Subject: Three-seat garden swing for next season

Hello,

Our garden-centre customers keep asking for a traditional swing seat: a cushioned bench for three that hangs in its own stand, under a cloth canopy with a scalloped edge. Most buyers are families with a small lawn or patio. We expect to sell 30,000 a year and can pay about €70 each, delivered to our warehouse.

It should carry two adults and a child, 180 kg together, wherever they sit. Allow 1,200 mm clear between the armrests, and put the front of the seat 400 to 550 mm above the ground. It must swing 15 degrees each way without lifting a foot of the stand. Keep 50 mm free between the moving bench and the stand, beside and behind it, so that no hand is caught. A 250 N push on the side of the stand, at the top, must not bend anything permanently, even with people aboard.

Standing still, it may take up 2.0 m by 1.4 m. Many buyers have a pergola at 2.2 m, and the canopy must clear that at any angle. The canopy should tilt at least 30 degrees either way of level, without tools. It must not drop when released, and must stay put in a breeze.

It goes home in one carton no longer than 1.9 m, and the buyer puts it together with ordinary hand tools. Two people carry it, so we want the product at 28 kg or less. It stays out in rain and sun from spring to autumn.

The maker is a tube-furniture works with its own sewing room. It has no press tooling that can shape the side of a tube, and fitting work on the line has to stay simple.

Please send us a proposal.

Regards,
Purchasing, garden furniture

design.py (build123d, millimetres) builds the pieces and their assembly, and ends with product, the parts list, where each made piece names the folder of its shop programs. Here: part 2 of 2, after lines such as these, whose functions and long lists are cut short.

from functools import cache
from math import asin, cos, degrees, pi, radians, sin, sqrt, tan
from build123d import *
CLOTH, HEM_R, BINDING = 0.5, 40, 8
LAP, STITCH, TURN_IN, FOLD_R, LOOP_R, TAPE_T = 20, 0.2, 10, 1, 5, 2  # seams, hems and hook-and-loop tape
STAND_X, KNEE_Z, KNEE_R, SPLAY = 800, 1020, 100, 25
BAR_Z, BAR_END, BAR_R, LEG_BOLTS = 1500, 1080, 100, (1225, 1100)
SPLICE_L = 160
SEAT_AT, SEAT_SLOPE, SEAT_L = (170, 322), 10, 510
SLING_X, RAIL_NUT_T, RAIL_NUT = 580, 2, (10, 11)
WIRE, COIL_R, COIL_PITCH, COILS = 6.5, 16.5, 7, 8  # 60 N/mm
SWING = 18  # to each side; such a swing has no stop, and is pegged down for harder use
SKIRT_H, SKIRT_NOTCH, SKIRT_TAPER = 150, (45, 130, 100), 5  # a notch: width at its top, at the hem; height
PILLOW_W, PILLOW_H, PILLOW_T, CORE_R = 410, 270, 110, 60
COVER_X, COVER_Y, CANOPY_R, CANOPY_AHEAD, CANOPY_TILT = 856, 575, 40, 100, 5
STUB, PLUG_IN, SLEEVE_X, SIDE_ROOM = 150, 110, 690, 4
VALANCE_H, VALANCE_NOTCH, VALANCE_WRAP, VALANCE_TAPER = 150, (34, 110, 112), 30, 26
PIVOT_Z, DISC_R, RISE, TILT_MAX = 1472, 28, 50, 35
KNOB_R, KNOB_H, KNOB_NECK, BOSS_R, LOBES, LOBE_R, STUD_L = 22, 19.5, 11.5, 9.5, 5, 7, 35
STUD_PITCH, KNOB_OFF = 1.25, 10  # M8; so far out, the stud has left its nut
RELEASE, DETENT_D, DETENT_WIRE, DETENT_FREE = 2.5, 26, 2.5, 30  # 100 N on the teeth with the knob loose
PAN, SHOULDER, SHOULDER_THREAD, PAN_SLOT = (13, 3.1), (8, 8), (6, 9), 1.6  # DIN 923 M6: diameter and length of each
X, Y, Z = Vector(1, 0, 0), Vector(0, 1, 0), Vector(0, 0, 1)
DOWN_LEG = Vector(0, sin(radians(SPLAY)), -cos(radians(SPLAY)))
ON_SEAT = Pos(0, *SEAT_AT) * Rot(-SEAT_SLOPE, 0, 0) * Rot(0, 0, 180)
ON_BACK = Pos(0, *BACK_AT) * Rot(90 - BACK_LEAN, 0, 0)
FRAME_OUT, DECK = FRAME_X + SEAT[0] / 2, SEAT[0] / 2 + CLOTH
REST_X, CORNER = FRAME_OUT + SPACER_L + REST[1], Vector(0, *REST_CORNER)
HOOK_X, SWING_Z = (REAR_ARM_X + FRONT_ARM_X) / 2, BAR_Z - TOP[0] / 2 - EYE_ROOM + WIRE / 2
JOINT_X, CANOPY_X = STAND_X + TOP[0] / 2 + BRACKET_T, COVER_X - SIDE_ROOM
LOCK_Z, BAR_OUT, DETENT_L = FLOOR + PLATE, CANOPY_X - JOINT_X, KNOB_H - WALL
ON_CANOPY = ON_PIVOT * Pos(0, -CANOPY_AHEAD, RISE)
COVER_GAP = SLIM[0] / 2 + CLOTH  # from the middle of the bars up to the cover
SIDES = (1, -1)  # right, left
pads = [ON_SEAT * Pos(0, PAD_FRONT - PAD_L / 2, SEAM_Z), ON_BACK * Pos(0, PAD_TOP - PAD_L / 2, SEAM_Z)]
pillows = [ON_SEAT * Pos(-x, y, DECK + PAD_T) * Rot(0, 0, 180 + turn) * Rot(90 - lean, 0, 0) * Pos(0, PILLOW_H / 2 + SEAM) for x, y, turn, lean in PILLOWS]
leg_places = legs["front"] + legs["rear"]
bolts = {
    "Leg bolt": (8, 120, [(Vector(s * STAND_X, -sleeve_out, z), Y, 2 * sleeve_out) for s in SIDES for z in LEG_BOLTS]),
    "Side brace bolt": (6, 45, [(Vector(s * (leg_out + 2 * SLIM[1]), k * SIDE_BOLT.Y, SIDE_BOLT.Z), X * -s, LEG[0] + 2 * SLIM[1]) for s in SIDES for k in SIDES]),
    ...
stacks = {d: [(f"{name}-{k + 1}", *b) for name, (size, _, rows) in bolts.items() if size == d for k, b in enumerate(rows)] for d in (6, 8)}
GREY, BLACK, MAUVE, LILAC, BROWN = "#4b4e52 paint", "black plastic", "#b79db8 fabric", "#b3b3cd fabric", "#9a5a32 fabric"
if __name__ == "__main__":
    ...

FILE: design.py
    made = {
        ("mild steel S235", GREY): ["Front leg", "Rear leg", "Leg saddle", "Leg sleeve", "Top bar", "Hanger eye", "Bracket", "Side brace", "Spacer",
                                    "Seat strut", "Back frame", "Back rail", "Back strut", "Link plate", "Long bar"],
        ("structural steel S355", GREY): ["Seat frame", "Seat rail", "Armrest", "Front arm", "Rear arm", "Side bar", "Rear brace", "Splice"],
        ("spring steel", "zinc steel"): ["Spring"],  # EN 10270-1 SH wire
        ("stainless spring steel 301", "stainless steel"): ["Detent spring"],
        ("TPE", "dark grey plastic"): ["Foot cap", "Leg plug", "Bar plug", "Brace plug"],  # a hard grade, about 50 Shore D
        ("PA6-GF30", BLACK): ["Connector", "Lock disc", "Knob"],
        ("fabric", BROWN): ["Seat sling", "Back sling"],  # coated polyester mesh
        ("fabric", LILAC): ["Cushion panel", "Cushion gusset", "Skirt", "Hood", "Tie"],
        ("fabric", "#987d9b fabric"): ["Pillow panel"],
        ("fabric", MAUVE): ["Canopy top", "Bar sleeve", "Long valance", "Side valance"],
        ("foam", "white foam"): ["Foam pad"],
    }
    pieces = {name: {"folder": name.lower().replace(" ", "_"), "material": material, "finish": finish} for (material, finish), names in made.items() for name in names}
    pieces |= {name: {"bought": f"ISO{4017 if name == 'Leg bolt' else 7380} M{d}x{length}", "finish": "zinc steel"} for name, (d, length, _) in bolts.items()}
    pieces |= {f"{name} M{d}": {"bought": f"{norm} M{d}"} for name, norm in (("Washer", "ISO7089"), ("Nut", "ISO7040")) for d in (6, 8)}
    pieces |= {"Connector bolt": {"bought": "ISO7380 M6x30", "finish": "zinc steel"}, "Connector nut": {"bought": "ISO7040 M6"}, "Knob stud": {"bought": f"ISO4017 M8x{STUD_L}"},
               "Clinch nut": {"bought": "self-clinching nut M8", "finish": "zinc steel", "material": "steel", "grams": 4,
                              "threads": [{"male": False, "d": 8, "pitch": STUD_PITCH, "from": [0, 0, -2.2], "to": [0, 0, 5.5]}]},
               "Rail nut": {"bought": "round-base weld nut M6, base 25", "finish": GREY, "material": "steel", "grams": 12,
                            "threads": [{"male": False, "d": 6, "pitch": 1, "from": [0, 0, -RAIL_NUT[1]], "to": [0, 0, 0]}]},
               "Rail bolt": {"bought": "ISO7380 M6x16", "finish": "zinc steel"},
               "Pivot screw": {"bought": f"DIN 923 shoulder screw M6x{SHOULDER[1]} with locking patch", "finish": "zinc steel", "material": "steel", "grams": 8,
                               "threads": [{"male": True, "d": 6, "pitch": 1, "from": [0, 0, 0], "to": [0, 0, -SHOULDER_THREAD[1]]}]},
               "Link washer": {"bought": "DIN 7349 thick washer M6", "finish": "zinc steel", "material": "steel", "grams": 5},
               "Nut cap": {"bought": "nut cap M8, 13 across flats", "finish": BLACK, "material": "LDPE", "grams": 2},
               "Pillow core": {"bought": f"polyester fibre pillow insert {PILLOW_W} x {PILLOW_H}", "finish": "white fabric", "material": "felt", "grams": 200},
               "Hook tape": {"bought": f"sew-on hook-and-loop tape {LAP} mm", "finish": MAUVE, "material": "fabric", "grams": 18}}
    pieces |= {f"{name} binding": {"bought": "polyester bias binding tape 18 mm", "finish": finish, "material": "fabric", "grams": grams}
               for name, finish, grams in (("Long", MAUVE, 8), ("Side", MAUVE, 6), ("Skirt", LILAC, 7))}

    def each(name, *numbers):
        return [f"{name}-{n}" for n in numbers or (1, 2)]

    def put(names, way=None, travel=60, **words):
        return {"put": names, **({"from": way, "travel": travel} if way else {}), **words}

    def fasten(name, *numbers):
        """Bolts go in from their heads' side, washers and nuts from the other."""
        d, length, rows = bolts[name]
        steps = []
        for way in dict.fromkeys(tuple(row[1]) for row in rows):
            chosen = [(k + 1, row[0]) for k, row in enumerate(stacks[d]) if row[0].startswith(name) and tuple(row[2]) == way and (not numbers or row[0] in each(name, *numbers))]
            steps += [put([bolt for k, bolt in chosen], -Vector(way), length + 5), *(put([f"{part} M{d}-{k}" for k, bolt in chosen], Vector(way), 20) for part in ("Washer", "Nut"))]
            steps += [put([f"Nut cap-{k}" for k, bolt in chosen], Vector(way), 20)] * (d == 8)
        return steps

    def both(name, travel=60, first=1):
        """The right copy comes from the right, the left one from the left."""
        return [put([f"{name}-{first + k}"], X * s, travel) for k, s in enumerate(SIDES)]

    def way(place, local):
        return (place * Pos(local)).position - place.position

    def framed(half, place, first):
        # welded and coated; nothing stands out of the frame's side view, so its sling slides on from the end
        return [put([f"{half} frame-1"]), put(each(f"{half} strut"), way(place, -Y), SEAT_L), put([f"{half} rail-1"], way(place, -Y)),
                *both("Rail nut", first=first), *both("Spacer", first=first), put([f"{half} sling-1"], X, SLING_X + REST_X)]

    def bolt_sets(*names):
        return [copy for d in (6, 8) for k, row in enumerate(stacks[d]) if row[0].startswith(names)
                for copy in (row[0], f"Washer M{d}-{k + 1}", f"Nut M{d}-{k + 1}", *[f"Nut cap-{k + 1}"] * (d == 8))]

    def cushion(k):
        right, left = each("Cushion gusset", 2 * k - 1, 2 * k)
        return [put([f"Cushion panel-{k}"]), put([right], way(pads[k - 1], X)), put([f"Foam pad-{k}"], way(pads[k - 1], -X), 2 * FRAME_OUT), put([left], way(pads[k - 1], -X))]

    def pillow(k):
        back, front = each("Pillow panel", 2 * k, 2 * k - 1)
        return [put([back]), put([f"Pillow core-{k}"], way(pillows[k - 1], Z)), put([front], way(pillows[k - 1], Z))]

    def canopy_side(k, side, s):
        # the knob is moulded over its stud, not pushed on
        nuts, screws = (each(f"Connector {part}", 2 * k - 1, 2 * k) for part in ("nut", "bolt"))
        return [{"group": f"{side} side", "steps": [put([f"Side bar-{k}"]), put([f"Connector-{k}"], X * -s), put(nuts, X * -s, 40), put(screws, X * s, 40)]},
                put([f"@{side} side"], X * s, STUB), put([f"Detent spring-{k}"], X * s),
                {"group": f"{side} knob", "steps": [put([f"Knob stud-{k}"]), put([f"Knob-{k}"], X * s)]}, put([f"@{side} knob"], X * s)]

    all_legs, canopy_up = each("Front leg") + each("Rear leg"), way(ON_CANOPY, Z)
    pairs = lambda *names: [copy for name in names for copy in each(name)]
    fours = lambda *names: [copy for name in names for copy in each(name, 1, 2, 3, 4)]
    ends = [(k + 1, side, s) for k, (side, s) in enumerate(zip(("right", "left"), SIDES))]
    turns = 360 * RELEASE / STUD_PITCH
    loose, tight = ({f"{side} knob": angle for k, side, s in ends} for angle in (turns, 0))

    product = {
        "name": "Three-seat garden swing with tilting canopy",
        "yearly": 30000,
        "pieces": pieces,
        "bodies": {
            "stand": ["Top bar-1"],
            "bench": pairs("Spring", "Front arm", "Rear arm", "Armrest", "Link plate", "Rail bolt", "Pivot screw", "Seat strut", "Back strut", "Foam pad", "Cushion panel", "Pillow core")
            + fours("Spacer", "Rail nut", "Link washer", "Cushion gusset", "Tie", "Pillow panel") + [f"{half} {name}-1" for half in ("Seat", "Back") for name in ("frame", "rail", "sling")]
            + ["Skirt-1", "Skirt binding-1", "Hood-1"] + bolt_sets("Link", "Arm"),
            "canopy": pairs("Long bar", "Bar sleeve", "Hook tape", "Long valance", "Side valance", "Long binding", "Side binding") + ["Canopy top-1"],
            **{f"{side} side": [f"Side bar-{k}", f"Connector-{k}", *each("Connector bolt", 2 * k - 1, 2 * k), *each("Connector nut", 2 * k - 1, 2 * k)] for k, side, s in ends},
            **{f"{side} knob": [f"Knob-{k}", f"Knob stud-{k}"] for k, side, s in ends},
        },

        "joins": [
            # MIG welds
            *[[copy, "Top bar-1", "weld"] for copy in pairs("Hanger eye", "Bracket")],
            *[[copy, leg, "weld"] for k, leg in enumerate(all_legs, 1) for copy in (f"Leg saddle-{k}", *each("Leg sleeve", 2 * k - 1, 2 * k))],
            *[[f"{half} rail-1", f"{half} frame-1", "weld"] for half in ("Seat", "Back")],
            *[[copy, f"{half} {name}-1", "weld"] for half in ("Seat", "Back") for copy in each(f"{half} strut") for name in ("frame", "rail")],
            *[[copy, f"{half} {host}-1", "weld"] for name, host in (("Spacer", "frame"), ("Rail nut", "rail")) for copy, half in zip(fours(name), ("Seat", "Seat", "Back", "Back"))],
            *[[f"{name}-{k + 1}", leg, "press"] for name in ("Foot cap", "Leg plug") for k, leg in enumerate(all_legs)],
            *[[f"{name}-{k}", host, "press"] for k in (1, 2) for name, host in (
                ("Bar plug", "Top bar-1"), ("Brace plug", f"Rear brace-{k}"), ("Clinch nut", f"Bracket-{k}"), ("Lock disc", f"Bracket-{k}"))],
            *[[f"Nut cap-{k + 1}", f"Nut M8-{k + 1}", "press"] for k in range(len(stacks[8]))],
            *[[f"{half} sling-1", f"{half} frame-1", "press"] for half in ("Seat", "Back")],  # each band is stretched tight on its frame
            *[[f"Knob-{k}", f"Knob stud-{k}", "overmould"] for k in (1, 2)],
            *[[f"{arm} arm-{k}", f"Spring-{k}", "linked"] for arm in ("Front", "Rear") for k in (1, 2)],
            *[[f"Pillow panel-{k}", f"Pillow panel-{k + 1}", "sew"] for k in (1, 3)],
            *[[f"Cushion gusset-{k}", f"Cushion panel-{(k + 1) // 2}", "sew"] for k in (1, 2, 3, 4)],
            ["Skirt-1", "Cushion panel-1", "sew"], ["Skirt binding-1", "Skirt-1", "sew"], ["Hood-1", "Cushion panel-2", "sew"],
            *[join for k, frame, panel in ((1, "Seat", 1), (2, "Seat", 1), (3, "Back", 2), (4, "Back", 2))
              for join in ([f"Tie-{k}", f"Cushion panel-{panel}", "sew"], [f"Tie-{k}", f"{frame} frame-1", "tie"])],
            *[[f"Pillow panel-{2 * k}", under, "rests"] for k in (1, 2) for under in (*each("Cushion panel"), f"Armrest-{k}")],
            *[[copy, "Canopy top-1", "sew"] for copy in pairs("Bar sleeve", "Long valance", "Side valance")],
            *[[f"{name}-{k}", f"{host}-{k}", "sew"] for k in (1, 2) for name, host in (("Long binding", "Long valance"), ("Side binding", "Side valance"), ("Hook tape", "Bar sleeve"))],
        ],
        "joints": [
            {"name": "swing", "type": "hinge", "on": "stand", "moves": "bench", "at": Z * SWING_Z, "axis": X, "slack": True, "holds_by": "hand"},
            *[{"name": f"{side} knob", "type": "screw", "on": "stand", "moves": f"{side} knob", "at": (s * JOINT_X, 0, PIVOT_Z), "axis": X * s, "pitch": STUD_PITCH,
               "range": [0, 360 * KNOB_OFF / STUD_PITCH], "comes_out": True} for k, side, s in ends],
            {"name": "tilt", "type": "hinge", "on": "stand", "moves": "canopy", "at": Z * PIVOT_Z, "axis": X, "range": [CANOPY_TILT - TILT_MAX, CANOPY_TILT + TILT_MAX],
             "after": loose, "holds_by": ["Lock disc-1", "Connector-1"]},  # the teeth on the left hold it as well
            # each side bar slips in the long bars as its teeth ride over those of the lock disc
            *[{"name": f"{side} click", "type": "slide", "on": "canopy", "moves": f"{side} side", "at": (s * JOINT_X, 0, PIVOT_Z), "axis": X * s,
               "range": [0, RELEASE], "after": loose} for k, side, s in ends],
        ],
        "stops": [{"joint": "tilt", "at": CANOPY_TILT + s * TILT_MAX, "between": ["Connector-1", "Lock disc-1"]} for s in SIDES]
        + [{"joint": f"{side} click", "at": at, "between": [f"Connector-{k}", f"{stop}-{k}"]} for k, side, s in ends for at, stop in ((0, "Lock disc"), (RELEASE, "Knob"))],
        "followers": [{"joint": f"{side} click", "between": [f"Connector-{k}", f"Lock disc-{k}"], "toward": -1} for k, side, s in ends],
        "springs": [{"copy": f"Detent spring-{k}", "from": [f"{side} side", (s * (JOINT_X + LOCK_Z), 0, PIVOT_Z)],
                     "to": [f"{side} knob", (s * (JOINT_X + LOCK_Z + DETENT_L), 0, PIVOT_Z)]} for k, side, s in ends],
        "order": [
            put(["Top bar-1"]),
            *[put([f"Hanger eye-{k}"], -Z, BAR_Z - BAR_END, turn={"at": (s * (STAND_X - BAR_R), 0, BAR_Z - BAR_R), "axis": Y * s, "angle": 90}) for k, side, s in ends],
            # each nut is clinched before its bracket is welded on, and its thread is plugged for coating
            *[step for k, side, s in ends for step in (
                {"group": f"{side} bracket", "steps": [put([f"Bracket-{k}"]), put([f"Clinch nut-{k}"], X * -s, 20)]}, put([f"@{side} bracket"], X * s))],
            put(each("Bar plug"), -Z, 20), *both("Lock disc", 20),
            *[step for k, (leg, place) in enumerate(zip(all_legs, leg_places), 1) for step in (
                {"group": leg.lower(), "steps": [put([leg]), put(each("Leg sleeve", 2 * k - 1, 2 * k), way(place, Y)), put([f"Leg saddle-{k}"], way(place, -Y)),
                                                 put([f"Foot cap-{k}"], way(place, DOWN_LEG)), put([f"Leg plug-{k}"], Z)]},
                put([f"@{leg.lower()}"], way(place, Y)))],
            *fasten("Leg bolt"), *both("Side brace"), *fasten("Side brace bolt"),
            {"group": "rear brace", "steps": [put(["Splice-1"]), *both("Rear brace", SPLICE_L), *fasten("Splice bolt"), put(each("Brace plug"), DOWN_LEG, 20)]},
            put(["@rear brace"], X.cross(DOWN_LEG)), *fasten("Rear brace bolt"),
            *[put([f"Spring-{k}"], -Z.rotate(Axis.Y, -15 * s), turn={"at": (s * (HOOK_X + WIRE), 0, SWING_Z - COIL_R), "axis": Y * s, "angle": 80}) for k, side, s in ends],
            *[put([f"{arm} arm-{k}"], along=f"Spring-{k}") for k in (1, 2) for arm in ("Front", "Rear")],
            {"group": "bench", "steps": [
                *framed("Seat", ON_SEAT, 1), {"group": "back", "steps": framed("Back", ON_BACK, 3)},
                put(["@back"], way(ON_BACK, Y)), *[put(each("Link washer", 2 * k - 1, 2 * k), X * s, 20) for k, side, s in ends],
                *both("Link plate"), *fasten("Link bolt"), *both("Rail bolt", 20), *both("Pivot screw", 20),
                *both("Armrest"), *fasten("Armrest bolt", 1, 2)]},
            put(["@bench"], path=[Z * -100, Y * -1000]), *fasten("Armrest bolt", 3, 4), *fasten("Arm bolt"),
            {"group": "back cushion", "steps": [*cushion(2), put(["Hood-1"], way(ON_BACK, -Z))]},
            put(["@back cushion"], way(ON_BACK, Y), 150),
            {"group": "seat cushion", "steps": [*cushion(1), put(["Skirt-1"], -Y), put(["Skirt binding-1"], -Z, SKIRT_H)]},
            put(["@seat cushion"], way(ON_SEAT, Y), 550), put(fours("Tie"), in_place="tied"),
            *[step for k, side, s in ends for step in ({"group": f"{side} pillow", "steps": pillow(k)}, put([f"@{side} pillow"], way(pillows[k - 1], Z), 200))],
            *canopy_side(*ends[0]), put(each("Long bar"), -X, STUB), *canopy_side(*ends[1]),
            {"group": "cover", "steps": [put(["Canopy top-1"]), put(each("Bar sleeve"), -canopy_up), put(each("Hook tape"), X, 2 * SLEEVE_X), *both("Side valance"),
                                         put(["Long valance-1"], way(ON_CANOPY, -Y)), put(["Long valance-2"], way(ON_CANOPY, Y)),
                                         put(pairs("Long binding", "Side binding"), -canopy_up, VALANCE_H)]},
            put(["@cover"], in_place="opened"),  # laid over the frame with its two flaps open; they are then shut round the long bars
        ],
        "show": [
            *[{"move": {"swing": angle}, "seconds": seconds} for angle, seconds in ((-SWING, 0.7), (SWING, 1.2), (0, 0.7))],
            {"move": loose, "seconds": 0.9}, {"move": {"tilt": 40}, "seconds": 1.6}, {"move": tight, "seconds": 0.9},
        ],
        "carries": [{"on": ["Cushion panel-1"], "newtons": 2000}],
        "spec": {"size": [2 * (COVER_X + COVER_GAP + 3 * CLOTH), None, None], "loads": [{"on": "Hanger eye-1", "newtons": 1300, "way": -Z}]},
    }
